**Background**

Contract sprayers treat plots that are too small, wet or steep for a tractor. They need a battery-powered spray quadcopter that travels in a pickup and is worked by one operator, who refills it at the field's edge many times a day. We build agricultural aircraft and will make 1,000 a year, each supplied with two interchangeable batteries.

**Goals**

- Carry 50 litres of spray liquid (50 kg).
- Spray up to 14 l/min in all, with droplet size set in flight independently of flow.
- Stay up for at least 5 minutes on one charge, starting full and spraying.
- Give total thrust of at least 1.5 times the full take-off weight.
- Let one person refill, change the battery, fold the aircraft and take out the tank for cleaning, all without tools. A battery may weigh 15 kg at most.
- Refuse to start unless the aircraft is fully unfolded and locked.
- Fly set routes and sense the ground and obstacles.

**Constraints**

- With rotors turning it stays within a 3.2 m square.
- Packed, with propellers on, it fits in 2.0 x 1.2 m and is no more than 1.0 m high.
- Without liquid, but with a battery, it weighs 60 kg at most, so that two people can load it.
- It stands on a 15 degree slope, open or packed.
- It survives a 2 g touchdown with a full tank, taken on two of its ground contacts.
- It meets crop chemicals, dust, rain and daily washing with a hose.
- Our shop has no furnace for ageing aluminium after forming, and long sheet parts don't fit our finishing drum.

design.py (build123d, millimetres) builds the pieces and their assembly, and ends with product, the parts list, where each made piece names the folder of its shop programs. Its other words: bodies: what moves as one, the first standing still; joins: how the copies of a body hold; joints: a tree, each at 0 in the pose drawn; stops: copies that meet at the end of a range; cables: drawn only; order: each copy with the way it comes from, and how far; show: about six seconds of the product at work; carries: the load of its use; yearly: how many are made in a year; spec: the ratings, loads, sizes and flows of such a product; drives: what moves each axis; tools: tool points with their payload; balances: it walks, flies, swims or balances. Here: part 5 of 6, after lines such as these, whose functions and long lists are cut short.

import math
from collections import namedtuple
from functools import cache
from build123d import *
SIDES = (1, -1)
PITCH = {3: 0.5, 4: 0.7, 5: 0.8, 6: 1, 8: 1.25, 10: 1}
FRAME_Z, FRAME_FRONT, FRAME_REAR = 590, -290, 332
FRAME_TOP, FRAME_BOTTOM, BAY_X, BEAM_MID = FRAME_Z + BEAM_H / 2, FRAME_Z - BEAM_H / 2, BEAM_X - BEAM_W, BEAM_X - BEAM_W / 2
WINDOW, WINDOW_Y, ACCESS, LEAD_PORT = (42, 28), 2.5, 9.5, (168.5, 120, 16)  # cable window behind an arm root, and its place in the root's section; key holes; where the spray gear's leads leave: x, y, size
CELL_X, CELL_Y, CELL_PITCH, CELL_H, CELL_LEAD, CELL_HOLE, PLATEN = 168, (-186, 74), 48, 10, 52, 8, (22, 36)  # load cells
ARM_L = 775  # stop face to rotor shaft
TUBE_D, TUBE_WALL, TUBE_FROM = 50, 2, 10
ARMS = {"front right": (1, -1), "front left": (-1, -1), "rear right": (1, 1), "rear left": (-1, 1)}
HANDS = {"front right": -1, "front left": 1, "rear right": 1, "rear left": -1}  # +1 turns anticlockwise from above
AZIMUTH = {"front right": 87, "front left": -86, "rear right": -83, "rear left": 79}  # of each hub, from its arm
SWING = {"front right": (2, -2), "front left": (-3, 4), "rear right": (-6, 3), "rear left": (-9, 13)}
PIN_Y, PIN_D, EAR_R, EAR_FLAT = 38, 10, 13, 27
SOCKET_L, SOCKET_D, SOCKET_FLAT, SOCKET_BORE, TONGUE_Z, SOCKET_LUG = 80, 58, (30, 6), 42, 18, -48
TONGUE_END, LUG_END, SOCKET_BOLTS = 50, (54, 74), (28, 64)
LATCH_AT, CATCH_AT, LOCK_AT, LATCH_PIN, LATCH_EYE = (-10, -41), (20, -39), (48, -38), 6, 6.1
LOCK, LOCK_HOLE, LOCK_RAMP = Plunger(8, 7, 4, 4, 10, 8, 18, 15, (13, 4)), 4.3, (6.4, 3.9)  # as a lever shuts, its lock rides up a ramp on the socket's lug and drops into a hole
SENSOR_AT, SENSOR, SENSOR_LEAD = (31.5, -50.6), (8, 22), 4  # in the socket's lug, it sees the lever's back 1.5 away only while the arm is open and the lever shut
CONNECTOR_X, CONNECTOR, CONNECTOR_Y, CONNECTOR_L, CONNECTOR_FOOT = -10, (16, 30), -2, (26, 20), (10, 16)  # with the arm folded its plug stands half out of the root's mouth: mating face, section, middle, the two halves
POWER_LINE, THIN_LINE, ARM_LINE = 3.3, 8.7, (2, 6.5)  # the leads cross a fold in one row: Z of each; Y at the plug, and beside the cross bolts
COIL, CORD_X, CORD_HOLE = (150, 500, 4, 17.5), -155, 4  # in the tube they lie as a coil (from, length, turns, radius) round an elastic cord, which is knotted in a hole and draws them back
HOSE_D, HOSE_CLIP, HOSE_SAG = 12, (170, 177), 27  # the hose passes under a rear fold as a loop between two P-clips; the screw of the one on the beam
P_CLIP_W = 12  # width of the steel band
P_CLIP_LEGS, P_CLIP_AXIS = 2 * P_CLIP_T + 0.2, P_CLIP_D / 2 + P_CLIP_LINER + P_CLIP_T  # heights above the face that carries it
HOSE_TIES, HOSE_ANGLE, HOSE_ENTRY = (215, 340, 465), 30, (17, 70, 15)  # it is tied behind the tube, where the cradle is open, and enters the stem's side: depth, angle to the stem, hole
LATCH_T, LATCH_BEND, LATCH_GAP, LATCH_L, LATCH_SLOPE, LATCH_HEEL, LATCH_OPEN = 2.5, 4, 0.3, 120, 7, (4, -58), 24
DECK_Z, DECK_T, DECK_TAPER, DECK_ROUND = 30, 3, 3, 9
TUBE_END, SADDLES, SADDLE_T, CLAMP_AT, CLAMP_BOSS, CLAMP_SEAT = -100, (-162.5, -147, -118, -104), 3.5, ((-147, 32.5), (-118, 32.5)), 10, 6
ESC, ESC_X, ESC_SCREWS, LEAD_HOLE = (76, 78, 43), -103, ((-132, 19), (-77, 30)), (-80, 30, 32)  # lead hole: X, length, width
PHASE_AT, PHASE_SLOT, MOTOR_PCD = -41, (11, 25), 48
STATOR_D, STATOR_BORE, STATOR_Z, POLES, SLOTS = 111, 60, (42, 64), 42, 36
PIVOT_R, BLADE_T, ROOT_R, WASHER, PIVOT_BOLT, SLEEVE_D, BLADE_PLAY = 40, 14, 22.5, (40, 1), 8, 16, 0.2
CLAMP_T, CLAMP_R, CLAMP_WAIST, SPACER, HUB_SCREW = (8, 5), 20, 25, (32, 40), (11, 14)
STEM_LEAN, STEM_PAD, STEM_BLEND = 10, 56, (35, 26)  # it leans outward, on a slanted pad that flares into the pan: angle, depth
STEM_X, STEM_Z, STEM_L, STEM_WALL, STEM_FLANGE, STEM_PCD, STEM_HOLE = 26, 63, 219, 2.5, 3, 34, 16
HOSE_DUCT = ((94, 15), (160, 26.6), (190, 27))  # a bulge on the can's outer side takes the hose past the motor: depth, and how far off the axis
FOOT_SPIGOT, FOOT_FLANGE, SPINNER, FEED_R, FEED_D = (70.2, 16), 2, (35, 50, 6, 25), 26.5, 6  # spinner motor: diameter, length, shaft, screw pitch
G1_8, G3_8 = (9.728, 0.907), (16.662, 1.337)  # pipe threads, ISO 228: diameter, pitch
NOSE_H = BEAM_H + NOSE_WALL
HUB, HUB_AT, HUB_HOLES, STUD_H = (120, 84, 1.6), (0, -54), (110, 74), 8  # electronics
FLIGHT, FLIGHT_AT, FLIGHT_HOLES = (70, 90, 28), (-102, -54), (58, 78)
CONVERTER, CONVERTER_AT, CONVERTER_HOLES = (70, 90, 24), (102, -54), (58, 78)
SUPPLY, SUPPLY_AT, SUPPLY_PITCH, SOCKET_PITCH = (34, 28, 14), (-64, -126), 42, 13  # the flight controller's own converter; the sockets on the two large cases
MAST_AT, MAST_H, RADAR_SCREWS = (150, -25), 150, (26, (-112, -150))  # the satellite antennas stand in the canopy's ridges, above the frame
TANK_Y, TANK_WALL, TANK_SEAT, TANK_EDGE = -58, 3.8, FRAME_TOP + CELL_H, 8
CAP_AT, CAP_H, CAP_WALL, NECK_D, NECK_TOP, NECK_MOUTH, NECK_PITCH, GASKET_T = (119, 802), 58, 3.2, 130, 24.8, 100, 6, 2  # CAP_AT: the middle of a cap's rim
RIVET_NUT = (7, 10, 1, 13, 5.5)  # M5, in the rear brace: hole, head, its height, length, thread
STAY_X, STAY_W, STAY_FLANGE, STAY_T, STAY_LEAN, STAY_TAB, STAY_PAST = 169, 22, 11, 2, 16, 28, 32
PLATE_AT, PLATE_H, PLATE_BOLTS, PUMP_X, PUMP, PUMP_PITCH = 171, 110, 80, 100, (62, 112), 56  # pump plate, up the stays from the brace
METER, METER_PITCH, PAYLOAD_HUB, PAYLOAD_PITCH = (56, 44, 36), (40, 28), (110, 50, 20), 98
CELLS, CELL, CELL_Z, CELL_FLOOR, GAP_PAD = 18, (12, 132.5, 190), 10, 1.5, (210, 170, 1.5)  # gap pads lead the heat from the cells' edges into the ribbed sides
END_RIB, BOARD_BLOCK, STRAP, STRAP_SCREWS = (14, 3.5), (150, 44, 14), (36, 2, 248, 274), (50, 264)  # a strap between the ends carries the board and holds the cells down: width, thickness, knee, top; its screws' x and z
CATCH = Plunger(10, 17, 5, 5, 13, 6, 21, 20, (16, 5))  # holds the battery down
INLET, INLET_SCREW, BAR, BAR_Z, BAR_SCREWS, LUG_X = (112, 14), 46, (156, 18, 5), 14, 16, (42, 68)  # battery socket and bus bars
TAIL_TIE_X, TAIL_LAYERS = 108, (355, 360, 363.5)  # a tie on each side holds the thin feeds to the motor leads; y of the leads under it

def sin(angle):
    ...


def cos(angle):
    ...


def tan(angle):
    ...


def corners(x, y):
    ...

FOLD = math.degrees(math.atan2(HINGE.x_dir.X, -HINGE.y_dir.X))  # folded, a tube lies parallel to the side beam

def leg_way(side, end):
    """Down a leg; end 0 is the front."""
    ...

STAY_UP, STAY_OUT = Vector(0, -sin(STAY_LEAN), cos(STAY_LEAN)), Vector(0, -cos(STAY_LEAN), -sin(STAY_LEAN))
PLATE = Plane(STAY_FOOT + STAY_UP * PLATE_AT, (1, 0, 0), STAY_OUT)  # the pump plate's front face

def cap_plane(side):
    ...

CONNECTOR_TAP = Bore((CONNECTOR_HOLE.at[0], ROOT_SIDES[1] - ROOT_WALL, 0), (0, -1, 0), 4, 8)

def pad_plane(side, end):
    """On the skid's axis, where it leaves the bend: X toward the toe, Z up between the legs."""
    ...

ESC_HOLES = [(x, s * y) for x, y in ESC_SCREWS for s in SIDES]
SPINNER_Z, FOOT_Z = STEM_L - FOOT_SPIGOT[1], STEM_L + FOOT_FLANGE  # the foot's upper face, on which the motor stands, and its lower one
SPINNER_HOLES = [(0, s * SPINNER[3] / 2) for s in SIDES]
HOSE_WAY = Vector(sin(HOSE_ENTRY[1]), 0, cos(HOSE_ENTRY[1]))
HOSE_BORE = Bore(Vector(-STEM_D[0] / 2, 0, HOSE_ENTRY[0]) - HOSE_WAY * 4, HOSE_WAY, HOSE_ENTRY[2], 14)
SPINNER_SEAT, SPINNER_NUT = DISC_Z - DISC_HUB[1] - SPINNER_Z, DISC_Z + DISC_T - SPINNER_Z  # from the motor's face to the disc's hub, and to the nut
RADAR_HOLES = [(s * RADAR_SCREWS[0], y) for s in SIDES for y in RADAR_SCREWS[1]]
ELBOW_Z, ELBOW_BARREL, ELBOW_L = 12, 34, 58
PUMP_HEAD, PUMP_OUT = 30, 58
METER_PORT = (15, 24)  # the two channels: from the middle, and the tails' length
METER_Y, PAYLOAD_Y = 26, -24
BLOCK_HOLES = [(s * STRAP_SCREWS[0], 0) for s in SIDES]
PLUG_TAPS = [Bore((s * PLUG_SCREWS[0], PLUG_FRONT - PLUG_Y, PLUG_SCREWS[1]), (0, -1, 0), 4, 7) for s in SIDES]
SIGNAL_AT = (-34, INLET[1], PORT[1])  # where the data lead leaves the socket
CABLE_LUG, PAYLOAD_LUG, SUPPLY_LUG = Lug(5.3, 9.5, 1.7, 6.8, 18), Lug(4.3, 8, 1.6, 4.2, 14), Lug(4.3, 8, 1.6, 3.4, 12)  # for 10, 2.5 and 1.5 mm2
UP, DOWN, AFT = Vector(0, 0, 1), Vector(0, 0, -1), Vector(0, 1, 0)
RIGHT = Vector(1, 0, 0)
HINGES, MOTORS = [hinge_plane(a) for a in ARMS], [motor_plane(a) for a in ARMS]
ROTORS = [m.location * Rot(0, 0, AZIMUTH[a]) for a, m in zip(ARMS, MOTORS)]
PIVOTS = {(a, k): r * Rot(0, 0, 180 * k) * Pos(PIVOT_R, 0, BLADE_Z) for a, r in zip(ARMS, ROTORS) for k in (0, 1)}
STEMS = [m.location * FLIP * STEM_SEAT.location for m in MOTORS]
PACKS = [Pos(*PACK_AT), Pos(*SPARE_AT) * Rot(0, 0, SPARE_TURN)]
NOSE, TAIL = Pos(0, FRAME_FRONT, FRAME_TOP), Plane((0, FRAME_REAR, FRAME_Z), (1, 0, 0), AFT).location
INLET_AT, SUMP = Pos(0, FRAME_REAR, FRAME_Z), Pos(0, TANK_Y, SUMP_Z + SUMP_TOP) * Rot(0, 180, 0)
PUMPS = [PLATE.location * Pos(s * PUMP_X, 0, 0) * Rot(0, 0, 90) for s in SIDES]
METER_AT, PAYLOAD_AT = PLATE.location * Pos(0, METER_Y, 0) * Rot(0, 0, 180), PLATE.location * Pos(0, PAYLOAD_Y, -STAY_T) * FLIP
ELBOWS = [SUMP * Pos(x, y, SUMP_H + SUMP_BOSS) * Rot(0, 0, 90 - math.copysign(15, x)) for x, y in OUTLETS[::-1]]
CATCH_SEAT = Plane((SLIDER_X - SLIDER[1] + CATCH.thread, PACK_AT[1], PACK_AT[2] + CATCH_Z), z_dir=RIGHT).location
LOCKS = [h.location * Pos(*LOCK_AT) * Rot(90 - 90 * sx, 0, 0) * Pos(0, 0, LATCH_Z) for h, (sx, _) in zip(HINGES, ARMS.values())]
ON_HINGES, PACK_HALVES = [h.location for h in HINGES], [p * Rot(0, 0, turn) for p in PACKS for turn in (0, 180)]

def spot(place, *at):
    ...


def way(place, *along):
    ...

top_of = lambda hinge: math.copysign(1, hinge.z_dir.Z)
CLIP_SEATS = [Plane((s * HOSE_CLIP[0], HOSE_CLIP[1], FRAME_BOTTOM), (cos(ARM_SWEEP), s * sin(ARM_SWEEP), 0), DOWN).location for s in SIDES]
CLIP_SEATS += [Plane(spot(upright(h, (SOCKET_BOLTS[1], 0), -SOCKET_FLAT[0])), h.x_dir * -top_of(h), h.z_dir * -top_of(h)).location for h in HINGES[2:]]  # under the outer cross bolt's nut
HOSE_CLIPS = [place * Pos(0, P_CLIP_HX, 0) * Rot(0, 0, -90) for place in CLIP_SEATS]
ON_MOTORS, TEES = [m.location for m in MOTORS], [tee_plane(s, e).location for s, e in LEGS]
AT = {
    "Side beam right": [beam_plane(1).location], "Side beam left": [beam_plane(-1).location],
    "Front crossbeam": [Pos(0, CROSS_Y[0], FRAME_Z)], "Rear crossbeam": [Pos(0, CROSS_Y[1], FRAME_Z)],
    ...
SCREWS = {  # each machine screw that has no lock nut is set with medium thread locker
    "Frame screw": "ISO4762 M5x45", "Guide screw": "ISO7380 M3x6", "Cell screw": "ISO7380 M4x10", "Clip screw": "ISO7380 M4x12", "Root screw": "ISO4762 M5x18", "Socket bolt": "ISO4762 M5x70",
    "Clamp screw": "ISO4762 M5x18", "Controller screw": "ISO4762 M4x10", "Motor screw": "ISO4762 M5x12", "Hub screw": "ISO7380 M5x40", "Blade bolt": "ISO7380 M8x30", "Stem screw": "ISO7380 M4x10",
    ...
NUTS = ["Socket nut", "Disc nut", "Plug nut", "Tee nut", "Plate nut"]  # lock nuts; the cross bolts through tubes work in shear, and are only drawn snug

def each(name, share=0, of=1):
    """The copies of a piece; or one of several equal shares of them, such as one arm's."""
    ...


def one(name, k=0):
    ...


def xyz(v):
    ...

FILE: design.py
def made(name, material, finish, **more):
    return {name: {"folder": name.lower().replace(" ", "_"), "material": material, "finish": finish, **more}}


def bought(name, what, material, finish, grams, threads=()):
    return {name: {"bought": what, "material": material, "finish": finish, "grams": grams, **({"threads": list(threads)} if threads else {})}}


def thread(male, d, pitch, a, b):
    return {"male": male, "d": d, "pitch": pitch, "from": xyz(a), "to": xyz(b)}


def tapped(points, z, depth, d):
    return [thread(False, d, PITCH[d], (x, y, z), (x, y, z + depth)) for x, y in points]


ALU, EXTRUDED, SHEET, NYLON, ANODISED, BLACK, GREY = "aluminium 6061-T6", "aluminium 6063-T6", "aluminium 5052-H32", "PA6-GF30", "#1c1c1e anodised", "#1e1e20 plastic", "#8c8684"
MOTOR_SET, PUMP_UNIT = "frameless brushless outrunner motor 11122, 60 KV, 68 V 8 kW: wound stator and magnet ring", "impeller pump with brushless motor and driver, 68 V 150 W, 11 l/min, IP67"
SPINNER_UNIT, RADAR_UNIT = "sealed brushless motor 3550 with shaft seal and driver, 68 V 500 W, 14000 rpm", "camera and radar module 12 V 10 W, Ethernet, IP67"
LOCK_UNIT, CATCH_UNIT = "short index plunger for sheet, thread M8x1 x 7, pin 4, travel 4, without rest position, stainless steel", "index plunger M10x1, pin 5, travel 5, without rest position"
ARM_CONTACTS, HOSE_CLIP_UNIT = "keyed and latched, IP67: 2 contacts 100 V 90 A, 150 A peak, and 12 contacts 10 A", "P-clip 12 mm, band 12 wide, rubber-lined steel, M5"
SOCKET_UNIT = "floating blade socket with pilot pins, 100 V 300 A, 600 A for 10 s, 4 signal pins, M5 terminals"
PIECES = {
    **made("Side beam right", ALU, ANODISED), **made("Side beam left", ALU, ANODISED), **made("Front crossbeam", EXTRUDED, ANODISED), **made("Rear crossbeam", EXTRUDED, ANODISED),
    **made("Tank guide", "acetal (POM)", BLACK), **made("Arm clip", "TPU", BLACK),  # the clip: 70 Shore D
    **made("Arm root right", ALU, ANODISED), **made("Arm root left", ALU, ANODISED), **made("Arm socket", ALU, ANODISED),
    **made("Hinge pin", "stainless steel 420", "stainless steel"), **made("Latch pin", "stainless steel 420", "stainless steel"), **made("Latch lever", "stainless steel 420", "#242426 paint"),
    **made("Catch pin", "stainless steel 420", "stainless steel"), **made("Blade sleeve", "stainless steel 303", "stainless steel"), **made("Bearing spacer", "stainless steel 303", "stainless steel"),
    **made("Motor mount", "aluminium A380", "#242426 paint"), **made("Motor pan", "aluminium A380", "#242426 paint"), **made("Stator carrier", ALU, ANODISED), **made("Rotor bell", ALU, ANODISED),
    **made("Rotor shaft", "stainless steel 303", "stainless steel"), **made("Lower blade clamp", "aluminium 7075-T6", ANODISED), **made("Upper blade clamp", "aluminium 7075-T6", ANODISED), **made("Clamp spacer", ALU, ANODISED),
    **made("Blade tang", "aluminium 7075-T6", ANODISED),
    **made("Blade ccw", NYLON, "#222226 plastic"), **made("Blade cw", NYLON, "#222226 plastic"),
    **made("Atomiser stem", NYLON, BLACK), **made("Atomiser foot", ALU, ANODISED), **made("Atomiser disc", "acetal (POM)", BLACK),
    **made("Leg hoop", ALU, ANODISED), **made("Leg plug A", ALU, ANODISED), **made("Leg plug B", ALU, ANODISED), **made("Tee half A", NYLON, BLACK), **made("Tee half B", NYLON, BLACK),
    **made("Front brace", ALU, ANODISED), **made("Rear brace", ALU, ANODISED),
    **made("Foot pad", "rubber EPDM", "black rubber"), **made("Stay", SHEET, ANODISED), **made("Pump plate", SHEET, ANODISED),
    **made("Tank", "HDPE", "#ecece8 plastic"), **made("Filler cap", "PP", "#3c3a38 plastic"), **made("Sump cap", "PP", "#3c3a38 plastic"),
    **made("Filler gasket", "rubber FKM", "black rubber"), **made("Sump gasket", "rubber FKM", "black rubber"), **made("Tail gasket", "rubber EPDM", "black rubber"), **made("Hood seal", "foam", "black foam"),
    **made("Nose housing", NYLON, "#29292b plastic"), **made("Canopy", "ASA", "#f4465c plastic"), **made("Tail cover", "PC-ABS V0", BLACK), **made("Hub board", "FR4", "green"),  # the board is lacquered against spray
    **made("Battery tray", SHEET, ANODISED), **made("Battery slider", "acetal (POM)", BLACK), **made("Bus bar", "copper", "tin"),
    **made("Battery base", "PC-ABS V0", GREY + " plastic"), **made("Battery lid", "PC-ABS V0", GREY + " plastic"),  # the case's joints are bedded in silicone
    **made("Battery end", EXTRUDED, GREY + " paint"), **made("Battery side", SHEET, GREY + " paint"),
    **made("Battery handle", EXTRUDED, ANODISED), **made("Handle cap", "PC-ABS V0", BLACK), **made("Board strap", SHEET, ANODISED), **made("Cell floor", "PC V0", BLACK),
    **made("Cell pad", "foam", "black foam"), **made("Top pad", "foam", "black foam"), **made("Groove seal", "foam", "black foam"), **made("End block", EXTRUDED, ANODISED), **made("Battery guide", NYLON, BLACK),
    **bought("Arm tube", "roll-wrapped carbon fibre tube 50 x 46 x 665, cut and drilled by its maker", "carbon fibre", "#202022 plastic", 312),
    **bought("Load cell", "load cell 50 kg with platen and amplifier, 5 V 10 mA, 0.5 to 4.5 V out", "aluminium", "aluminium", 30),
    **bought("Fold sensor", "inductive switch M8x1 x 22, flush, 2 mm, 12 V 10 mA, IP67", "stainless steel", "stainless steel", 7, [thread(True, SENSOR[0], 1, (0, 0, 0), (0, 0, -SENSOR[1]))]),
    **bought("Hinge bush", "flanged composite bush 10 x 12 x 12, flange 18", "steel backed, bronze and PTFE", "tin", 4),
    **bought("Lock body", LOCK_UNIT, "stainless steel", "stainless steel", 8, [thread(True, LOCK.d, 1, (0, 0, 0), (0, 0, -LOCK.thread))]), **bought("Lock plunger", LOCK_UNIT, "steel pin with a pa6 knob", "black", 6),
    **bought("Root connector", "receptacle with mounting foot, " + ARM_CONTACTS, "PA6-GF30 V0 and copper", BLACK, 30, [thread(False, 4, PITCH[4], CONNECTOR_TAP.at, Vector(CONNECTOR_TAP.at) - Vector(0, CONNECTOR_TAP.depth))]),
    **bought("Arm plug", "cable plug, " + ARM_CONTACTS, "PA6-GF30 V0 and copper", BLACK, 24),
    **bought("Hose clip", HOSE_CLIP_UNIT, "zinc steel", "zinc steel", 5.9),
    "Hose clip liner": {"bought": HOSE_CLIP_UNIT, "material": "rubber", "finish": "black rubber", "grams": 1.3, "flexible": True},
    **{name: {"bought": f"cable tie {size}", "material": "pa66", "finish": BLACK, "grams": grams, "flexible": True}
       for name, size, grams in (("Hose tie", "4.8 x 250, nylon, 220 N", 1.75), ("Loom tie", "3.6 x 140, nylon, 180 N", 0.71), ("Tail tie", "3.6 x 140, nylon, 180 N", 0.71), ("Lead tie", "2.5 x 100, nylon, 80 N", 0.3))},
    **bought("Motor controller", "potted sensorless motor controller 18S, 100 A, 200 A peak, opto-isolated PWM input", "aluminium", "#202022 paint", 330, tapped([(x - ESC_X, y) for x, y in ESC_HOLES], 0, 9, 4)),
    **bought("Stator", MOTOR_SET, "electrical steel and copper", "copper", 760), **bought("Magnet ring", MOTOR_SET, "steel and neodymium", "nickel", 200),
    "Shaft circlip": {"bought": "shaft circlip DIN 471 17 x 1, groove 16.2 x 1.1", "material": "spring steel", "finish": "blackened spring steel", "grams": 0.833, "flexible": True},
    "Wave washer": {"bought": "wave spring washer for bearing 6202, 34.6 x 29 x 0.4, 60 N", "material": "spring steel", "finish": "blackened spring steel", "grams": 0.878, "flexible": True},  # the 6003 has the same outside
    **bought("Root pin", "slotted spring pin ISO 8752 5 x 20, heavy duty, 17.54 kN", "spring steel", "zinc steel", 1.82),
    **bought("Clock pin", "slotted spring pin ISO 8752 5 x 14, heavy duty, 17.54 kN", "spring steel", "zinc steel", 1.28),
    **bought("Stop pin", "slotted spring pin ISO 8752 8 x 60, heavy duty, 42.76 kN", "spring steel", "zinc steel", 14),
    **bought("Stay nut", "blind rivet nut M5, flat head, sheet 0.5-3, steel", "zinc steel", "zinc steel", 2, tapped([(0, 0)], RIVET_NUT[2] - RIVET_NUT[3], RIVET_NUT[4], 5)),
    **bought("Blade washer", "PTFE washer 16.2 x 40 x 1", "PTFE", "dark grey plastic", 2.3),
    **bought("Position lamp", "position lamp 12 V 2 W, IP67", "PC", "clear", 14),
    **bought("Hose barb", "hose barb G1/8 with O-ring, hose 8 mm", "stainless steel", "stainless steel", 13, [thread(True, *G1_8, (0, 0, 0), (0, 0, -7))]),
    **bought("Spinner motor", SPINNER_UNIT, "aluminium", "aluminium", 180, tapped(SPINNER_HOLES, 0, -8, 3)),
    **bought("Spinner shaft", SPINNER_UNIT, "stainless steel", "stainless steel", 12, [thread(True, 5, PITCH[5], (0, 0, SPINNER_NUT - 1.5), (0, 0, SPINNER_NUT + 7))]),
    **bought("Pump", PUMP_UNIT, "PP and aluminium", BLACK, 400, tapped(corners(PUMP_PITCH / 2, PUMP_PITCH / 2), 0, 8, 4)), **bought("Pump impeller", PUMP_UNIT, "PPS and stainless steel", "grey plastic", 60),
    **bought("Flow meter", "two-channel electromagnetic flow meter with two normally closed solenoid valves, 12 V 8 W, 12 l/min a channel", "PP", BLACK, 250, tapped(corners(METER_PITCH[0] / 2, METER_PITCH[1] / 2), 0, 8, 4)),
    **bought("Payload hub", "potted payload hub 18S, 25 A, CAN, with converters for 12 V 2 A and 5 V 0.5 A, ten fused and sealed sockets", "PA6", BLACK, 140, tapped([(s * PAYLOAD_PITCH / 2, 0) for s in SIDES], 0, 8, 4)),
    **bought("Filler strainer", "filler strainer basket 100 x 90, stainless mesh", "PP", "white plastic", 32), **bought("Sump strainer", "outlet strainer 60 x 60, 50 mesh", "PP", "white plastic", 14),
    **bought("Vent valve", "duckbill vent valve 8 mm", "rubber FKM", "#3c3a38 rubber", 1.5),
    **bought("Hose elbow", "swivel elbow G3/8 with O-ring and a valved quick coupling, hose 13 mm", "PP", BLACK, 18, [thread(True, *G3_8, (0, 0, 0), (0, 0, -9))]),
    **bought("Level sensor", "liquid level probe M8 with O-ring, 5 V", "PP", "white plastic", 8, [thread(True, 8, PITCH[8], (0, 0, 0), (0, 0, -18))]),
    **bought("Radar module", RADAR_UNIT, "PC", "#232325 plastic", 330, tapped(RADAR_HOLES, -NOSE_H, -9, 4)), **bought("Radar dome", RADAR_UNIT, "PC", "#b4b4ae plastic", 25),
    **bought("Antenna", "satellite antenna on a mast, 5 V 20 mA", "ABS", BLACK, 35, tapped([(0, 0)], 0, 9, 4)), **bought("Radio antenna", "whip antenna 2.4 GHz, IP67", "ABS", BLACK, 12, tapped([(0, 0)], 0, 9, 4)),
    **bought("Flight controller", "flight controller with radio and video link, two ORed supply inputs 5 V 4 W, two CAN ports, IP67", "aluminium", "aluminium", 210), **bought("Power converter", "potted converter 18S to 12 V 60 W, fused", "aluminium", "aluminium", 190),
    **bought("Controller supply", "potted converter 18S to 5 V 15 W, fused", "aluminium", "aluminium", 35),
    **bought("Catch body", CATCH_UNIT, "zinc steel", "zinc steel", 10, [thread(True, CATCH.d, 1, (0, 0, 0), (0, 0, -CATCH.thread))]), **bought("Catch plunger", CATCH_UNIT, "steel pin with a pa6 knob", "black", 10),
    **bought("Battery socket", SOCKET_UNIT, "PA6-GF30 V0 and copper", BLACK, 270, [thread(False, 5, PITCH[5], (x, INLET[1], z), (x, INLET[1] - 10, z)) for x, z in corners(BAR_SCREWS, BAR_Z)]),
    **bought("Socket insert", SOCKET_UNIT, "PA6-GF30 V0 and copper", BLACK, 60), **bought("Cable lug", "bare ring terminal 10 mm2, M5", "copper, tinned", "tin", 4),
    **bought("Payload lug", "bare ring terminal 2.5 mm2, M4", "copper, tinned", "tin", 1.2), **bought("Supply lug", "bare ring terminal 1.5 mm2, M4", "copper, tinned", "tin", 0.9),
    **bought("Battery plug", "sealed blade plug 100 V 300 A, 600 A for 10 s, 4 signal pins", "PA6-GF30 V0 and copper", BLACK, 110, [thread(False, 4, PITCH[4], b.at, Vector(b.at) + Vector(b.along) * b.depth) for b in PLUG_TAPS]),
    **bought("Battery display", "membrane panel with power button and charge lamps, 5 V", "PC", "#2a2d30 plastic", 8),
    **bought("Cell", "lithium pouch cell 3.8 V 30 Ah, 10 C, 20 C for 10 s, 12 x 132.5 x 190", "lithium polymer", "aluminium", 560),
    **bought("Gap pad", "self-adhesive gap pad 3 W/mK, 210 x 170 x 1.5", "silicone", "grey rubber", 107), **bought("Beam plug", "blanking plug for a 14 mm hole", "LDPE", BLACK, 0.7),
    **bought("Fold label", "printed and laminated label 80 x 50 x 0.3, self-adhesive", "polyester", "white plastic", 1.7),
    **bought("Management board", "battery protection and management board 18S 300 A, 600 A for 10 s, CAN, with fuse and thermistors", "FR4 and aluminium", "green", 380, tapped(BLOCK_HOLES, BOARD_BLOCK[2], -9, 4)),
    **bought("Cell grommet", "cable grommet for an 8 mm hole", "rubber EPDM", "black rubber", 0.4), **bought("Port grommet", "open grommet for a 16 mm hole", "rubber EPDM", "black rubber", 0.8),
    **bought("Window grommet", "oval open grommet for a 42 x 28 slot", "rubber EPDM", "black rubber", 2.3), **bought("Block liner", "rubber sleeve 36 x 34 x 37", "rubber EPDM", "black rubber", 4.7),
    **bought("Stem grommet", "open grommet for a 16 mm hole", "rubber EPDM", "black rubber", 0.8),
    **bought("Phase grommet", "oval cable grommet for a 25 x 11 slot", "silicone", "black rubber", 1.2), "Handle washer": {"bought": "ISO7089 M6"},
    "Hinge clip": {"bought": "DIN6799 8"}, "Latch clip": {"bought": "DIN6799 5"}, "Catch screw": {"bought": "ISO4026 M5x12"}, "Catch nut": {"bought": "ISO4035 M10x1"}, "Drag ring": {"bought": "ORING 28x3"},
    "Foot seal": {"bought": "ORING 16x1.5"}, "Feed plug": {"bought": "ISO4026 M8x6", "finish": "stainless steel"},  # seal: FKM; the plug is set with thread sealant
    "Bearing outer ring": {"bought": "BEARING 6003"}, "Bearing inner ring": {"bought": "BEARING 6003"},  # with rubber seals
    "Lock nut": {"bought": "ISO4035 M8x1", "finish": "stainless steel"},  # set with strong thread locker
    **{name: {"bought": size, "finish": "stainless steel" if name in ("Blade bolt", "Side screw") else "blackened steel"} for name, size in SCREWS.items()},  # the black ones: 10.9, zinc flake
    **{name: {"bought": "ISO7040 M5"} for name in NUTS},
}
FIRST = {arm: sum(HANDS[a] == HANDS[arm] for a in list(ARMS)[:k]) for k, arm in enumerate(ARMS)}
BLADES = {(a, j): one("Blade ccw" if HANDS[a] > 0 else "Blade cw", 2 * FIRST[a] + j) for a, j in PIVOTS}
ROOTS = [one("Arm root " + ("right", "left")[k % 2], k // 2) for k in range(4)]
PLUGS = {(1, 0): "Leg plug A-1", (-1, 1): "Leg plug A-2", (-1, 0): "Leg plug B-1", (1, 1): "Leg plug B-2"}
SIDE_NAMES = ("right", "left")
ON_ARM = ["Arm socket", "Arm tube", "Socket bolt", "Socket nut", "Hinge bush", "Catch pin", "Catch screw", "Fold sensor", "Motor mount", "Motor pan", "Clamp screw", "Clock pin", "Motor controller", "Controller screw",
          "Stator carrier", "Motor screw", "Stator", "Phase grommet", "Bearing outer ring", "Wave washer", "Stem screw", "Lead tie"]
ON_STEM = ["Atomiser stem", "Stem grommet", "Atomiser foot", "Foot screw", "Hose barb", "Foot seal", "Feed plug", "Spinner motor", "Spinner screw", "Hose tie"]
P_CLIP = ["Hose clip", "Hose clip liner"]
ON_ROTOR = ["Rotor bell", "Magnet ring", "Rotor shaft", "Shaft circlip", "Bearing inner ring", "Bearing spacer", "Lower blade clamp", "Clamp spacer", "Upper blade clamp", "Hub screw", "Blade bolt", "Blade sleeve", "Blade washer"]
IN_PACK = ["Battery base", "Battery lid", "Battery end", "Battery side", "Side screw", "Base screw", "Lid screw", "Groove seal", "Battery handle", "Handle washer", "Handle screw", "Handle cap", "Battery display",
           "Battery plug", "Plug screw", "Cell", "Cell pad", "Gap pad", "Top pad", "Cell floor", "Management board", "Board strap", "Strap screw"]
share = lambda names, k, of: [c for name in names for c in each(name, k, of)]
CORNER = (PIVOT_R - SPACER[0] / 2 + 4, SPACER[1] / 2 - 4)  # from a pivot to the middle of the spacer's corner
BLADE_STOP = 180 - math.degrees(math.asin((ROOT_R + 4) / math.hypot(*CORNER)) + math.atan2(CORNER[1], CORNER[0]))

bodies, joints, joins, stops, drives, stowed = {"frame": ["Side beam right-1"]}, [], [], [], [], {}


def joint(name, kind, on, moves, place, axis=(0, 0, 1), **more):
    bodies[name] = moves
    joints.append({"name": name, "type": kind, "on": on, "moves": name, "at": xyz(place.position), "axis": xyz(way(place, *axis)), **more})


for k, arm in enumerate(ARMS):
    hinge, fold, latch, lock, rotor = ON_HINGES[k], f"{arm} arm", f"{arm} latch", f"{arm} lock", f"{arm} rotor"
    aim = 180 if k < 2 else AZIMUTH[arm] - math.copysign(90, AZIMUTH[arm])  # stowed, the front blades lie back along their tube; the rear ones point ahead, clear of the front hinges
    stowed[arm] = {f"{arm} blade {j + 1}": (aim - AZIMUTH[arm] + 180 * (1 - j)) % 360 - 180 - SWING[arm][j] for j in (0, 1)}
    joint(fold, "hinge", "frame", share(ON_ARM, k, 4) + (share(ON_STEM, k - 2, 2) + share(P_CLIP, k, 4) if k > 1 else [one("Position lamp", k)]), hinge * Pos(0, PIN_Y, 0), range=[0, round(FOLD, 1)],
          after={lock: LOCK.travel, latch: LATCH_OPEN, **stowed[arm]}, holds_by=[one("Latch lever", k), one("Catch pin", k)])  # the latch holds it open; folded, a front arm lies past centre on its stop pin, a rear one in its cradle
    joint(latch, "hinge", "frame", share(["Latch lever", "Lock body", "Lock nut"], k, 4), hinge * Pos(*LATCH_AT), (0, 0, -1), range=[0, LATCH_OPEN],
          after={lock: LOCK.travel}, holds_by=[one("Lock plunger", k), one("Arm socket", k)])
    joint(lock, "slide", latch, [one("Lock plunger", k)], LOCKS[k], range=[0, LOCK.travel])
    joint(rotor, "hinge", fold, share(ON_ROTOR, k, 4), ROTORS[k], (0, 0, HANDS[arm]))
    for j in (0, 1):
        joint(f"{arm} blade {j + 1}", "hinge", rotor, [BLADES[arm, j], one("Blade tang", 2 * k + j), one("Drag ring", 2 * k + j)], PIVOTS[arm, j], range=[round(s * BLADE_STOP - SWING[arm][j], 1) for s in (-1, 1)],
              holds_by=[one("Blade washer", 4 * k + 2 * j), one("Drag ring", 2 * k + j)])
        joins += [[one("Root pin", 2 * k + j), ROOTS[k], "press"], [BLADES[arm, j], one("Blade tang", 2 * k + j), "overmould"]]
        joins += [[one("Hinge bush", 2 * k + j), one("Arm socket", k), "press"], [one("Bearing inner ring", 2 * k + j), one("Rotor shaft", k), "press"]]
    joins += [[ring, one("Stator carrier", k), "glue"] for ring in each("Bearing outer ring", k, 4)]  # the wave washer preloads the pair while the retaining compound cures
    stops += [{"joint": fold, "at": 0, "between": [one("Arm socket", k), ROOTS[k]]}, {"joint": fold, "at": round(FOLD, 1), "between": [one("Arm socket", k), one("Stop pin", k)]},
              {"joint": latch, "at": LATCH_OPEN, "between": [one("Latch lever", k), ROOTS[k]]}]
    joins += [[one(a, k), one(b, k), how] for a, b, how in (("Arm tube", "Arm socket", "glue"), ("Motor mount", "Arm tube", "clamp"), ("Motor pan", "Arm tube", "clamp"), ("Stator", "Stator carrier", "glue"),
                                                          ("Magnet ring", "Rotor bell", "glue"), ("Rotor shaft", "Rotor bell", "press"), ("Clock pin", "Motor pan", "press"))]
    joins.append([one("Stop pin", k), ROOTS[k], "press"])
    joins += [[one("Foot pad", k), one("Leg hoop", k // 2), "glue"], [one("Phase grommet", k), one("Stator carrier", k), "snap"]]
    joins += [[one(name, k), f"Side beam {SIDE_NAMES[k // 2]}-1", "snap"] for name in ("Cell grommet", "Window grommet", "Beam plug")]
    joins += [[one("End block", k), f"Side beam {SIDE_NAMES[k // 2]}-1", "glue"], [one("Block liner", k), one("End block", k), "glue"], [one("Loom tie", k), f"Side beam {SIDE_NAMES[k // 2]}-1", "tie"]]
    joins.append([one("Arm plug", k), one("Root connector", k), "snap"])
    drives.append({"joint": rotor, "by": [one("Stator", k), one("Magnet ring", k)], "rated": 14, "peak": 23, "speed": 24600, "brake": False})  # direct: 0.159 N m/A, 4100 rpm unloaded
joint("tank", "slide", "frame", share(["Tank", "Filler strainer"], 0, 1), Pos(0, TANK_Y, FRAME_Z), range=[0, 380], comes_out=True)  # lifted out by hand between its four wedges
stops.append({"joint": "tank", "at": 0, "between": ["Tank-1", "Load cell-1"]})
for k, side in enumerate(SIDE_NAMES):
    joint(f"{side} atomiser", "hinge", f"rear {side} arm", share(["Spinner shaft", "Atomiser disc", "Disc nut"], k, 2), AT["Spinner shaft"][k])
    joint(f"{side} pump", "hinge", "frame", [one("Pump impeller", k)], PUMPS[k] * Pos(0, 0, PUMP[1] / 2))
    joint(f"{side} cap", "screw", "tank", share(["Filler cap", "Filler gasket", "Vent valve"], k, 2), AT["Filler cap"][k], pitch=NECK_PITCH, range=[0, 1080], comes_out=True, holds_by=[one("Filler gasket", k), "Tank-1"])
    drives += [{"joint": f"{side} atomiser", "by": [one("Spinner motor", k), one("Spinner shaft", k)], "rated": 0.28, "peak": 0.45, "speed": 84000},  # 8 l/min at 12000 rpm ask 0.26
               {"joint": f"{side} pump", "by": [one("Pump", k), one("Pump impeller", k)], "rated": 0.15, "peak": 0.3, "speed": 54000}]
    joins += [[one("Filler gasket", k), one("Filler cap", k), "press"], [one("Vent valve", k), one("Filler cap", k), "snap"], [one("Filler strainer", k), "Tank-1", "rests"], [one("Port grommet", k), f"Side beam {side}-1", "snap"]]
    joins += [[tie, one("Arm tube", k + 2), "tie"] for tie in each("Hose tie", k, 2)]
    joins += [[one("Stay nut", k), "Rear brace-1", "crimp"], [one("Stem grommet", k), one("Motor pan", k + 2), "snap"], [one("Fold label", k), f"Side beam {side}-1", "glue"]]
    cells = each("Cell", k, 2)
    joins += [[a, b, "glue"] for a, b in zip(cells, cells[1:])] + [[pad, cell, "glue"] for pad, cell in zip(each("Cell pad", k, 2), (cells[-1], cells[0]))]
    joins += [[cell, one("Management board", k), "solder"] for cell in cells] + [[one("Battery display", k), one("Battery lid", k), "glue"]]
    joins += [[pad, cells[CELLS // 2], "glue"] for pad in share(["Gap pad", "Top pad"], k, 2)] + [[one("Cell floor", k), one("Battery base", k), "glue"]]
    joins += [[a, b, "glue"] for a, b in zip(each("Groove seal", k, 2), each("Battery end", k, 2))] + [[cap, one("Battery handle", k), "glue"] for cap in each("Handle cap", k, 2)]
joint("sump cap", "screw", "tank", share(["Sump cap", "Sump gasket", "Sump strainer", "Hose elbow", "Level sensor"], 0, 1), SUMP, pitch=NECK_PITCH, range=[0, 900], comes_out=True, holds_by=["Sump gasket-1", "Tank-1"])
joins += [["Sump gasket-1", "Sump cap-1", "press"], ["Sump strainer-1", "Sump cap-1", "rests"], ["Hood seal-1", "Battery socket-1", "glue"], ["Tail gasket-1", "Tail cover-1", "glue"]]
joint("battery catch", "slide", "frame", ["Catch plunger-1"], CATCH_SEAT, range=[0, CATCH.travel])
joint("battery", "slide", "frame", share(IN_PACK, 0, 2), PACKS[0], range=[0, 260], comes_out=True, after={"battery catch": CATCH.travel}, holds_by=["Catch plunger-1", "Battery end-1"])
joint("spare battery", "slide", "frame", share(IN_PACK, 1, 2), PACKS[1], range=[0, 100], loose=True)


def put(names, along, travel=80, **more):
    return {"put": [names] if isinstance(names, str) else names, "from": xyz(Vector(along).normalized()), "travel": travel, **more}


def fit(name, share=0, of=1, travel=80):
    """Screws, nuts and pins go in along their own axes; those that go the same way, in one step."""
    steps = {}
    for copy in each(name, share, of):
        steps.setdefault(tuple(round(c, 3) + 0.0 for c in way(AT[name][int(copy.rpartition("-")[2]) - 1])), []).append(copy)
    return [put(names, way(AT[name][int(names[0].rpartition("-")[2]) - 1]), travel) for names in steps.values()]


def tied(name, share, of):
    return [{"put": [copy], "in_place": "tied"} for copy in each(name, share, of)]


def group(name, first, *steps):
    """Builds a sub-assembly aside."""
    return {"group": name, "steps": [{"put": [first] if isinstance(first, str) else first}, *steps]}


def side_steps(k):
    out = RIGHT * SIDES[k]
    return group(f"{SIDE_NAMES[k]} side", f"Side beam {SIDE_NAMES[k]}-1", put(each("Arm clip", k, 2), out), *fit("Clip screw", k, 2, 140), put(each("Load cell", k, 2), UP), *fit("Cell screw", k, 2),
                 *fit("Cell grommet", k, 2), *fit("Port grommet", k, 2), *fit("Window grommet", k, 2), put(one("Fold label", k), out),
                 *[put(one(name, 2 * k + end), AFT * (2 * end - 1), 50) for end in (0, 1) for name in ("End block", "Block liner")], *tied("Loom tie", k, 2))


def hoop_steps(k):
    side, steps = SIDES[k], []
    for end in (0, 1):
        i, up = 2 * k + end, -leg_way(side, end)
        steps += [put(one("Tee half A", i), way(TEES[i]), 40), put(one("Tee half B", i), -way(TEES[i]), 40), *fit("Tee bolt", i, 8), *fit("Tee nut", i, 8, 30), put(PLUGS[side, end], up), *fit("Plug bolt", i, 4), *fit("Plug nut", i, 4, 30)]
        steps.append(put(one("Foot pad", i), -pad_plane(side, end).z_dir, 60))
    return group(f"{SIDE_NAMES[k]} hoop", one("Leg hoop", k), *steps)


def root_steps(k):
    return [group(f"root {k + 1}", ROOTS[k], *fit("Root pin", k, 4, 30), put(one("Root connector", k), HINGES[k].x_dir), *fit("Connector screw", k, 4, 40), *fit("Stop pin", k, 4, 70)),
            put(f"@root {k + 1}", RIGHT * SIDES[k % 2], 140), *fit("Root screw", k, 4, 60)]


def arm_steps(k):
    arm, h, up, low = list(ARMS)[k], HINGES[k], MOTORS[k].z_dir, -MOTORS[k].z_dir
    both_rings = lambda j: [one("Bearing outer ring", 2 * k + j), one("Bearing inner ring", 2 * k + j)]
    steps = [group(f"{arm} bell", one("Rotor bell", k), put(one("Rotor shaft", k), up), put(one("Magnet ring", k), low), put(both_rings(1), low, 50), put(one("Bearing spacer", k), low, 40)),
             group(f"{arm} motor", one("Stator carrier", k), put(one("Stator", k), up, 50), put(one("Wave washer", k), up, 30), put(f"@{arm} bell", up, 70), put(both_rings(0), low, 40), put(one("Shaft circlip", k), low, 20)),
             group(f"{arm} drive", one("Motor mount", k), put(f"@{arm} motor", up), *fit("Motor screw", k, 4), *fit("Phase grommet", k, 4), put(one("Motor controller", k), up), *fit("Controller screw", k, 4))]
    down = way(STEMS[k])
    under = [put(one("Position lamp", k), down), *fit("Stem screw", k, 4)]
    clip = [put(share(P_CLIP, k, 4), way(HOSE_CLIPS[k]), 30)] if k > 1 else []
    if k > 1:
        i = k - 2
        steps.append(group(f"{arm} spinner", one("Atomiser foot", i), *fit("Feed plug", i, 2, 30), *fit("Hose barb", i, 2, 40), put(one("Foot seal", i), -down, 20),
                           put([one("Spinner motor", i), one("Spinner shaft", i)], -down, 90), *fit("Spinner screw", i, 2, 40), put(one("Atomiser disc", i), down, 30), *fit("Disc nut", i, 2, 30)))
        under = [put(one("Atomiser stem", i), down), *fit("Stem screw", k, 4, 230), *fit("Stem grommet", i, 2, 240), put(f"@{arm} spinner", down), *fit("Foot screw", i, 2, 40), *tied("Hose tie", i, 2)]
    steps.append(group(f"{arm} boom", one("Arm socket", k), *fit("Hinge bush", k, 4, 40), *fit("Catch pin", k, 4, 50), *fit("Catch screw", k, 4, 40), put(one("Arm tube", k), h.x_dir, 90),
                       *tied("Lead tie", k, 4), *fit("Socket bolt", k, 4, 90), *clip, *fit("Socket nut", k, 4, 30), *fit("Fold sensor", k, 4, 40),
                       put(f"@{arm} drive", up), put(one("Motor pan", k), low), *fit("Clock pin", k, 4, 40), *fit("Clamp screw", k, 4), *under))
    steps.append(group(f"{arm} lever", one("Latch lever", k), put(one("Lock nut", k), h.y_dir, 30)))
    clip_way = lambda name: way(AT[name][k], -1, 0, 0)
    return steps + [put(one("Arm plug", k), h.x_dir, 30), put(f"@{arm} boom", h.x_dir, 60), *fit("Hinge pin", k, 4, 90), put(one("Hinge clip", k), clip_way("Hinge clip"), 25),
                    put(f"@{arm} lever", h.x_dir * cos(30) - h.y_dir * sin(30), 60, turn={"at": xyz(h.from_local_coords(LATCH_AT)), "axis": xyz(-h.z_dir), "angle": LATCH_OPEN}), *fit("Latch pin", k, 4, 50),
                    put(one("Latch clip", k), clip_way("Latch clip"), 14), put(share(["Lock body", "Lock plunger"], k, 4), way(LOCKS[k]), 40)]


def propeller_steps(k):
    arm, up = list(ARMS)[k], MOTORS[k].z_dir
    washers = each("Blade washer", k, 4)
    moulded = [group(f"{arm} blade {j + 1}", one("Blade tang", 2 * k + j), put(BLADES[arm, j], up)) for j in (0, 1)]
    return [*moulded, put(one("Lower blade clamp", k), up), put([one("Clamp spacer", k), *each("Blade sleeve", k, 4)], up), put(washers[::2], up),
            put(each("Drag ring", k, 4), up), *[put("@" + step["group"], up) for step in moulded], put(washers[1::2], up),
            put(one("Upper blade clamp", k), up), *fit("Hub screw", k, 4), *fit("Blade bolt", k, 4)]


def pack_steps(k):
    x, y = way(PACKS[k], 1, 0, 0), way(PACKS[k], 0, 1, 0)
    sides, name = each("Battery side", k, 2), ("pack", "spare pack")[k]
    return [group(name + " lid", one("Battery lid", k), put(one("Battery handle", k), UP), *fit("Handle washer", k, 2), *fit("Handle screw", k, 2), put(each("Handle cap", k, 2), UP),
                  put(one("Battery plug", k), DOWN), *fit("Plug screw", k, 2), put(one("Battery display", k), UP)),
            group(name, one("Battery base", k), put(one("Cell floor", k), UP), *[put(cell, UP, 220) for cell in each("Cell", k, 2)], put(one("Top pad", k), UP), put(one("Management board", k), UP),
                  put(each("Cell pad", k, 2), UP, 200), *[put(end, x * s) for end, s in zip(each("Battery end", k, 2), SIDES)], *fit("Base screw", k, 2), put(one("Board strap", k), UP, 100), *fit("Strap screw", k, 2),
                  *[put(copy, y * s) for copies in (each("Gap pad", k, 2), sides) for copy, s in zip(copies, SIDES)], *fit("Side screw", k, 2), *fit("Groove seal", k, 2, 30), put(f"@{name} lid", UP), *fit("Lid screw", k, 2)),
            put("@" + name, UP, 420)]


order = [
    side_steps(0), side_steps(1), {"put": ["@right side"]}, put(["Front crossbeam-1", "Rear crossbeam-1"], -RIGHT), *fit("Frame screw", 0, 2), put("@left side", -RIGHT), *fit("Frame screw", 1, 2),
    *[step for k in range(4) for step in root_steps(k)],
    *[step for k, s in enumerate(SIDES) for step in (put(each("Tank guide", k, 2), -RIGHT * s), *fit("Guide screw", k, 2))],
    hoop_steps(0), hoop_steps(1), group("landing gear", "@right hoop", put(["Front brace-1", "Rear brace-1"], -RIGHT), put("@left hoop", -RIGHT), *fit("Tee bolt", 1, 2), *fit("Tee nut", 1, 2, 30)),
    put("@landing gear", DOWN), *fit("Leg screw", travel=110), *fit("Beam plug", travel=30),
    put("Battery tray-1", UP, 280), *fit("Tray screw"), *[put(one("Battery slider", k), -RIGHT * s) for k, s in enumerate(SIDES)], *fit("Slider screw", travel=30), put("Catch nut-2", -RIGHT, 30),
    put(each("Battery guide"), UP), *fit("Horn screw", travel=110),
    *fit("Stay nut", travel=40), put(each("Stay"), (0, -1, -0.2), 40), *fit("Stay screw", travel=40), *fit("Stay bolt"), *[put(share(P_CLIP, k, 4), DOWN, 30) for k in (0, 1)], *fit("Hose screw", travel=30),
    group("pump set", "Pump plate-1", *[put([one("Pump", k), one("Pump impeller", k)], STAY_OUT) for k in (0, 1)], put("Flow meter-1", STAY_OUT), put("Payload hub-1", -STAY_OUT), *fit("Pump screw")),
    put("@pump set", -STAY_OUT, 170), *fit("Plate bolt"), *fit("Plate nut", travel=30),
    group("socket", ["Battery socket-1", "Socket insert-1"], put("Hood seal-1", AFT, 40)), put("@socket", AFT, 90), *fit("Socket screw"), put(each("Bus bar"), AFT), *fit("Bar screw"),
    put(share(["Cable lug", "Payload lug", "Supply lug"], 0, 1), AFT), *fit("Lug screw"), *fit("Feed screw"), *tied("Tail tie", 0, 1),
    group("nose", "Nose housing-1", put(["Radar module-1", "Radar dome-1"], DOWN, 110), *fit("Radar screw", travel=110), put(["Hub board-1", "Flight controller-1", "Power converter-1", "Controller supply-1"], UP, 100), *fit("Board screw", travel=100),
          put(each("Antenna"), UP, 100), put(each("Radio antenna"), DOWN), *fit("Antenna screw", travel=100)),
    put("@nose", -AFT), *fit("Nose screw"), *[step for k in range(4) for step in arm_steps(k)],
    group("tail", "Tail cover-1", put("Tail gasket-1", -AFT, 20)), put("@tail", AFT), *fit("Tail screw"), put("Canopy-1", UP, 160), *fit("Canopy screw", travel=170), *fit("Tower screw", travel=110),
    group("sump", "Sump cap-1", put("Sump gasket-1", UP), *[put(elbow, DOWN) for elbow in each("Hose elbow")], *fit("Level sensor"), put("Sump strainer-1", UP)),
    *[group(f"{side} lid", one("Filler cap", k), put(one("Filler gasket", k), -cap_plane(SIDES[k]).z_dir), *fit("Vent valve", k, 2)) for k, side in enumerate(SIDE_NAMES)],
    group("full tank", "Tank-1", put("@sump", DOWN, 84, lead=NECK_PITCH, at=xyz(SUMP.position)), *fit("Filler strainer", travel=120),
          *[put(f"@{side} lid", cap_plane(SIDES[k]).z_dir, 40, lead=NECK_PITCH, at=xyz(cap_plane(SIDES[k]).origin)) for k, side in enumerate(SIDE_NAMES)]),
    put("@full tank", UP, 540), *pack_steps(0), group("catch", "Catch nut-1", put(["Catch body-1", "Catch plunger-1"], RIGHT, 40)), put("@catch", RIGHT, 40), *[step for k in range(4) for step in propeller_steps(k)], *pack_steps(1),
]


def cable(d, finish, *corners):
    """A cable through corners (body, point), bent at 3.2 diameters' radius; a point of a smooth curve brings its direction with it."""
    points = [Vector(corner[1]) for corner in corners]
    ways = [(b - a).normalized() for a, b in zip(points, points[1:])]
    stations = [(corners[0][0], points[0], (*corners[0][2:], ways[0])[0])]
    for (body, _, *along), p, a, b in zip(corners[1:], points[1:], ways, ways[1:]):
        if along:
            stations.append((body, p, *along))
            continue
        turn = a.get_angle(b)
        cut, radius = 3.2 * d * tan(turn / 2), 3.2 * d
        arc = [(p - a * cut, a), (p + (b - a).normalized() * radius * (1 / cos(turn / 2) - 1), (a + b).normalized()), (p + b * cut, b)] if turn > 2 else [(p, b)]
        stations += [(body, *s) for s in (arc if turn > 100 or turn <= 2 else arc[::2])]
    stations.append((corners[-1][0], points[-1], ways[-1]))
    return {"d": d, "finish": finish, "through": [[body, [round(c, 2) for c in p], [round(c, 4) for c in along]] for body, p, along in stations]}


def fixed(*points):
    return [("frame", p) for p in points]


def entry(k, y, z, lane):
    """Where a line along arm k, at (y, z) of its bore, meets a lane in the side beam."""
    p, along = HINGES[k].from_local_coords((0, y, z)), HINGES[k].x_dir
    return p + along * ((math.copysign(lane, along.X) - p.X) / along.X)


def coil(k, y, z):
    """Along the tube, from (y, z) of its bore; the coil ends with the leads on top."""
    (start, length, turns, radius), h, ease = COIL, HINGES[k], 0.15
    up = h.to_local_coords(h.origin + MOTORS[k].z_dir)
    twist = math.degrees(math.atan2(up.Z, up.Y)) + math.copysign(360 * turns, up.Z)

    def point(t):
        edge = min(t, 1 - t, ease)
        angle = math.degrees(math.atan2(z, y)) + twist * (t - ease / 2 + math.copysign((ease - edge) ** 2 / 2 / ease, 0.5 - t)) / (1 - ease)
        r = radius + (math.hypot(y, z) - radius) * (1 + cos(180 * edge / ease)) / 2
        return h.from_local_coords((start + length * t, r * cos(angle), r * sin(angle)))

    return [(f"{list(ARMS)[k]} arm", point(t), (point(t + 1e-4) - point(t - 1e-4)).normalized()) for t in (i / 28 for i in range(29))]


def along_arm(k, z):
    """From the plug through the fold, past the cross bolts and along the tube."""
    h, (near, far) = HINGES[k], ARM_LINE
    return [(body, h.from_local_coords((x, y, z)), h.x_dir) for body, x, y in (("frame", ARM_END, near), (f"{list(ARMS)[k]} arm", SOCKET_BOLTS[0] + 5, far))] + coil(k, far, z)


def in_housing(k, *points):
    return [(f"{list(ARMS)[k]} arm", MOTORS[k].from_local_coords(p)) for p in points]


def to_controller(k, line, x):
    """On from the tube's end, and up through the deck."""
    _, y, z = MOTORS[k].to_local_coords(line[-1][1])
    return line + in_housing(k, (x, y, z), (x, y, DECK_Z))


ROOT_END, ARM_END = CONNECTOR_X - CONNECTOR_L[0], CONNECTOR_X + CONNECTOR_L[1]
MOTOR_LANE, OUTER_LANE, LANE_Y = 164.3, 171, (175, 85, -85, -152)  # x of the leads that turn into a window; where the lanes change
LANES = {  # x and z of a lead in a side beam: aft, under the ties, and forward
    "motor": [((MOTOR_LANE, 602), (160.2, 593.1), None), ((MOTOR_LANE, 582.5), (160.2, 586.9), None)],
    "feed": [((163.2, 609.6), (158.6, 600.5), (163.2, 609.6)), ((166.4, 609.6), (161.8, 600.5), (166.4, 609.6))],
    "battery": ((164.8, 606.8), (160.2, 597.7), (164.8, 606.3)), "arm": (None, (165.8, 592.5), (MOTOR_LANE, 601.6)),
    "cell": (None, (165.2, 597.4), (OUTER_LANE, 603.3)), "payload": (None, (169.6, 594.4), (OUTER_LANE, 600.1))}
HUB_PLUGS = {"power": (44, -28), "radar": (28, -28), "battery": (-8, 18), "payload": (-42, 1), **{("controller", i): (18 * i - 42, -27) for i in range(3)},
             **{(what, k): (ARMS[a][0] * xs[k // 2], y) for what, xs, y in (("arm", (44, 25), 18), ("cell", (10, 26), 1)) for k, a in enumerate(ARMS)}}
ON_HUB = lambda plug: spot(AT["Hub board"][0], *HUB_PLUGS[plug], HUB[2])

ON_PAYLOAD = lambda i, row, z=6: spot(PAYLOAD_AT, 17 * i, 11 * row, PAYLOAD_HUB[2] + z)
ON_BOX = lambda name, size, i, row=0: spot(AT[name][0], SOCKET_PITCH * (i - 2), 12 + 14 * row - FLIGHT_HOLES[1] / 2, size[2] + 6)
ON_FLIGHT = lambda i, row=0: ON_BOX("Flight controller", FLIGHT, i, row)


def from_hub(plug, x, z):
    """From a socket of the hub board, over the electronics, into a lane of a side beam."""
    p = ON_HUB(plug)
    return fixed(p, (p.X, p.Y, z), (x, p.Y, z))


def lane(places, side):
    """The corners of such a lane, from aft forward."""
    aft, tied, ahead = places
    return fixed(*[(side * place[0], y, place[1]) for place, y in zip((aft, tied, tied, ahead), LANE_Y) if place])


def past_tie(side, layer, rise, x, z, aft=0):
    """Under the tie in the tail, and on to a lane at a side beam's rear end."""
    y = TAIL_LAYERS[layer]
    return fixed(*[(side * (TAIL_TIE_X + s * 8), y, FRAME_Z + rise) for s in (-1, 1)], (side * x, y + aft, z))


def from_lug(lug, size, reach):
    return fixed(*[spot(lug, size.reach + x, 0, size.barrel / 2 + 0.1) for x in (0, reach)])


def from_feed(lug, size, layer):
    """A thin feed leaves its lug and passes behind the motor leads."""
    line = from_lug(lug, size, 7)
    end = line[-1][1]
    return line + fixed((end.X + math.copysign(17, end.X), TAIL_LAYERS[layer] + 3 * layer - 2, FRAME_Z + math.copysign(32, end.Z - FRAME_Z)))


# Supply. 68.4 V, 220 A in a spraying hover, 500 A for seconds: 18 cells, the management board's switch and fuse (the battery button cuts all drives; there is no wired
#   stop button, and the pilot has a motor-kill command), two 25 mm2 leads a pole, blade plug and socket (all 300 A, 600 A for 10 s), two bus bars, a pair of 10 mm2 leads
#   through the connector in each root to its motor controller (50 A, 120 A peak), three 10 mm2 phase leads to each stator (77 A in hover, 145 A peak). The motors are sensorless: no encoder, no brake.
# 68.4 V, 19 A: bus bars to the payload hub by 2.5 mm2, which feeds both pumps and both atomiser motors,
#   and from its own converters the flow meter with its two shut-off valves (12 V, 0.7 A of 2) and the level probe (5 V).
# 5 V, 0.9 A of 3: a converter of its own, fed by 1.5 mm2 through the left beam, supplies the flight controller and its antennas, and nothing else.
# 12 V, 1.8 A of 5: the converter fed by 1.5 mm2 through the right beam, for the hub board; from there camera and radar (0.83 A, behind an electronic fuse that limits at 1.7 A within microseconds and then shuts),
#   the four fold sensors (10 mA, behind 0.2 A each) and the two lamps (167 mA, behind 0.5 A each, on cores of their own). Lamps and sensors plug into pass-through sockets on the motor controllers.
# 5 V, 2 A: the hub's regulator feeds the flight controller's second input and, each behind its own fuse, the four load cells.
# Signals, each on its own wires: PWM to each motor controller's optocoupler, which needs no supply, and its speed and its arm's fold sensor back; a voltage from each load cell; one CAN line to the battery
#   and one to the payload hub, each ended with 120 ohm at both ends; Ethernet from camera and radar to the flight controller. It does not arm unless all four fold sensors see their levers.
# The three thin feeds start with in-line fuses of 30 A, 5 A and 3 A; hose ends on barbs have ear clips; a braided sleeve takes each bundle through its fold; bars and lugs are sealed with silicone varnish
# The two suction hoses and the probe's lead are uncoupled before the tank is lifted
RED, DARK, HOSE = "red rubber", "black rubber", "#d8d8d0 plastic"
cables = []
for k, (sx, sy) in enumerate(ARMS.values()):
    h, top, body = HINGES[k], top_of(HINGES[k]), f"{list(ARMS)[k]} arm"
    for pole, colour in enumerate((RED, DARK)):
        z, lanes = POWER_LINE * top * SIDES[pole], LANES["motor"][pole]
        turn, lug = entry(k, 0, z, MOTOR_LANE), AT["Cable lug"][4 * pole + (1 - sx) + k // 2]
        tail = past_tie(sx, 0, SIDES[pole] * 3.1 * (2 - sy), MOTOR_LANE, lanes[0][1] if sy < 0 else turn.Z)
        cables.append(cable(6, colour, *from_lug(lug, CABLE_LUG, 18 if sy < 0 else 6), *tail, *lane(lanes, sx) * (sy < 0), *fixed(turn, h.from_local_coords((ROOT_END, 0, z)))))
        cables.append(cable(6, colour, *to_controller(k, along_arm(k, z), LEAD_HOLE[0] - 9)))
    z = THIN_LINE * top
    turn = entry(k, 0, z, MOTOR_LANE if sy < 0 else OUTER_LANE)
    line = from_hub(("arm", k), turn.X, turn.Z) if sy < 0 else from_hub(("arm", k), sx * MOTOR_LANE, LANES["arm"][2][1]) + lane(LANES["arm"], sx)[::-1] + fixed((sx * (MOTOR_LANE + 4.5), turn.Y - 35, turn.Z - 5))
    cables.append(cable(4, DARK, *line, *fixed(turn, h.from_local_coords((ROOT_END, 0, z)))))
    signal = along_arm(k, z)
    cables.append(cable(4, DARK, *to_controller(k, signal, LEAD_HOLE[0] - 9)))
    wall, aside = TUBE_D / 2 - TUBE_WALL - 1.2, math.copysign(13, MOTORS[k].to_local_coords(h.origin - h.y_dir).Y)
    sensor = [(SENSOR_AT[0], SENSOR_AT[1] + SENSOR[1], 0), (SENSOR_AT[0], 4 - wall, 0), (SOCKET_L, -wall, 0), (ARM_L + TUBE_END + 3, -wall, 0)]
    cables.append(cable(2, DARK, *[(body, h.from_local_coords(p)) for p in sensor], *in_housing(k, (LEAD_HOLE[0] - 2, aside, 0), (LEAD_HOLE[0] - 2, aside, DECK_Z))))
    cord = [*[(COIL[0] - x, ARM_LINE[1] - 4.5, 0) for x in (15, 5)], (COIL[0] + 60, 0, 0), (ARM_L + CORD_X, 0, 0), (ARM_L + CORD_X, 0, -top * (TUBE_D / 2 + 3))]
    cables.append(cable(3, "white rubber", *[(body, h.from_local_coords(p)) for p in cord]))  # elastic, knotted behind the leads' tie: 380 free, 8 N as it lies, 14 N with the arm folded
    cables += [cable(6, DARK, *in_housing(k, (LEAD_HOLE[0], y, DECK_Z), (LEAD_HOLE[0], y, 10), (PHASE_AT, y, 10), (PHASE_AT, y, STATOR_Z[0] - 4))) for y in (-6.5, 0, 6.5)]
    y, z = CELL_Y[k // 2] + CELL_LEAD, LANES["cell"][2][1] + 3.1 * (sy < 0)
    line = from_hub(("cell", k), sx * OUTER_LANE, z) + (fixed((sx * OUTER_LANE, y - 40, z)) if sy < 0 else lane(LANES["cell"], sx)[::-1])
    cables.append(cable(3, DARK, *line, *fixed((sx * CELL_X, y, z + 4.5), (sx * CELL_X, y, FRAME_TOP + 14), (sx * CELL_X, y - CELL_LEAD + CELL_PITCH / 2 + 7, FRAME_TOP + 4))))
    if sy < 0:
        cables.append(cable(3, DARK, *in_housing(k, (LEAD_HOLE[0] - 2, -aside, DECK_Z), (LEAD_HOLE[0] - 2, -aside, -16), (STEM_X, 0, -16), (STEM_X, 0, -STEM_Z))))
for k, s in enumerate(SIDES):
    i, body, stem = k + 2, f"rear {SIDE_NAMES[k]} arm", STEMS[k + 2]
    in_stem = lambda *points: [(body, spot(stem, *p)) for p in points]
    on_plate = lambda *points: fixed(*[PLATE.from_local_coords((s * x, y, z)) for x, y, z in points])
    cables.append(cable(18, HOSE, *fixed(spot(ELBOWS[k], ELBOW_L, 0, ELBOW_Z), spot(ELBOWS[k], ELBOW_L + 50, 0, ELBOW_Z)), *on_plate((PUMP_X, 0, PUMP[1] + 65), (PUMP_X, 0, PUMP[1] + 24))))
    top, inlet = METER_Y + METER[1] / 2 + METER_PORT[1], PUMP[1] - PUMP_HEAD / 2
    cables.append(cable(12, HOSE, *on_plate((PUMP_X, PUMP_OUT, inlet), (PUMP_X, top + 42, inlet), (METER_PORT[0], top + 42, METER[2] / 2), (METER_PORT[0], top, METER[2] / 2))))
    h, down, band = HINGES[i], -top_of(HINGES[i]), P_CLIP_W
    held, clip = [spot(HOSE_CLIPS[n], 0, 0, P_CLIP_AXIS) for n in (k, i)]
    out = way(CLIP_SEATS[k], s, 0, 0)
    bend, slack = held - out * 45, (held + clip) / 2 + h.z_dir * down * HOSE_SAG
    hose = [*on_plate((METER_PORT[0], METER_Y, METER[2] + METER_PORT[1]), (METER_PORT[0], METER_Y, 135)), *fixed((bend.X, bend.Y + 8, 330), bend)]
    hose += [("frame", held + out * band / 2, out), ("frame", slack, (clip - held).normalized()), (body, clip - h.x_dir * band / 2, h.x_dir), (body, clip + h.x_dir * 15)]
    r, first, last, mouth = (TUBE_D + HOSE_D) / 2, HOSE_TIES[0] - 15, HOSE_TIES[-1] + 15, Vector(HOSE_BORE.at)
    round_tube = [(first - 55, r + 7, 68), (first, r, HOSE_ANGLE), (last, r, HOSE_ANGLE), (last + 45, r + 7, 68)]
    hose += [(body, h.from_local_coords((x, -radius * cos(angle), down * radius * sin(angle)))) for x, radius, angle in round_tube]
    hose += in_stem(mouth - HOSE_WAY * 200, mouth + HOSE_WAY * 42, *[(reach - 0.5, 0, z) for z, reach in HOSE_DUCT[:2]], (FEED_R, 0, SPINNER_Z - 27))
    cables.append(cable(HOSE_D, DARK, *hose))
    z = THIN_LINE * down
    behind = lambda j, row, x, y, z=24: [*fixed(ON_PAYLOAD(s * j, row), ON_PAYLOAD(s * j, row, z)), *on_plate((x, y, -STAY_T - PAYLOAD_HUB[2] - z))]
    climb = lambda n, dx, dy, to: [*on_plate((140 - 5 * n, 72, -STAY_T - PAYLOAD_HUB[2] - 24), (140 - 5 * n, 72, 40 + 8 * n)), *fixed(*[(s * (LEAD_PORT[0] + dx), LEAD_PORT[1] + dy, z) for z in (375 - 8 * n, to)])]
    turn, lead = entry(i, 0, z, OUTER_LANE), along_arm(i, z)
    cables.append(cable(4, DARK, *behind(2, -1, 140, 20), *climb(0, 2.5, 0, turn.Z), *fixed(turn, h.from_local_coords((ROOT_END, 0, z)))))
    _, y, z = MOTORS[i].to_local_coords(lead[-1][1])
    cables.append(cable(4, DARK, *lead, *in_housing(i, (TUBE_END, y, z), (LEAD_HOLE[0], y, -8), (STEM_X - (STEM_Z - 8) * tan(STEM_LEAN), 0, -8)),
                        *in_stem((0, 0, STEM_FLANGE + 1), (0, HOSE_D, 26), (-6, 0, SPINNER_Z - SPINNER[1]))))
    cables.append(cable(4, DARK, *behind(2, 1, PUMP_X, 0), *on_plate((PUMP_X, 0, 0))))
    for pole, colour in enumerate((RED, DARK)):  # the feed of a converter in the nose
        lanes, end = LANES["feed"][pole], ON_BOX("Power converter", CONVERTER, 3 + pole) if s > 0 else spot(AT["Controller supply"][0], -10, 4 - 8 * pole, SUPPLY[2])
        (x, z), y = lanes[2], FRAME_FRONT + CONVERTER_AT[1] - 13 - 5 * pole
        cables.append(cable(3, colour, *from_feed(AT["Supply lug"][2 * k + pole], SUPPLY_LUG, 2), *past_tie(s, 2, 2 * SIDES[pole], *lanes[0], 5 * pole), *lane(lanes, s), *fixed((s * x, y, z), (end.X, end.Y, z), end)))
    if s > 0:  # supply of the payload hub, a core from each bus bar
        for pole, colour in enumerate((RED, DARK)):
            z = 577.5 - 4 * pole
            cables.append(cable(3.5, colour, *from_feed(AT["Payload lug"][pole], PAYLOAD_LUG, 1), *past_tie(s, 1, 2 * SIDES[pole], OUTER_LANE, z), *fixed((OUTER_LANE, LANE_Y[0], z), (LEAD_PORT[0] - 2, LANE_Y[0] - 25, z)),
                                *climb(2 - pole, -2, -2 * SIDES[pole], z)[::-1], *behind(1, SIDES[pole] / 6 - 1, 130 + 5 * pole, 20, 28 + 4 * pole)[::-1]))
    else:  # its CAN lead, and the battery's
        x, z = LANES["payload"][1]
        cables.append(cable(3, DARK, *from_hub("payload", -OUTER_LANE, LANES["payload"][2][1]), *lane(LANES["payload"], s)[::-1], *climb(1, 2, -4, z - 8)[::-1], *behind(1, -1, 135, 20, 28)[::-1]))
        port, (x, z) = spot(INLET_AT, *SIGNAL_AT), LANES["battery"][2]
        cables.append(cable(3, DARK, *from_hub("battery", -x, z), *lane(LANES["battery"], s)[::-1], *past_tie(s, 1, 6, *LANES["battery"][0])[::-1], *fixed((port.X, port.Y + 16, port.Z), port)))
arch = lambda d, a, b, z: cable(d, DARK, *fixed(a, (a.X, a.Y, z), (b.X, b.Y, z), b))
ON_RADAR = lambda x: spot(NOSE, x, sum(RADAR_SCREWS[1]) / 2, -NOSE_H)
cables += [arch(4, ON_BOX("Power converter", CONVERTER, 0), ON_HUB("power"), 604), arch(3, ON_HUB("radar"), ON_RADAR(3), 590), arch(3, ON_FLIGHT(0), ON_RADAR(-3), 606)]
cables += [arch(5, ON_FLIGHT(4 - i), ON_HUB(("controller", i)), 610 + 6 * i) for i in range(3)]
cables.append(arch(3, spot(AT["Controller supply"][0], 10, 6, SUPPLY[2]), ON_FLIGHT(1), 602))
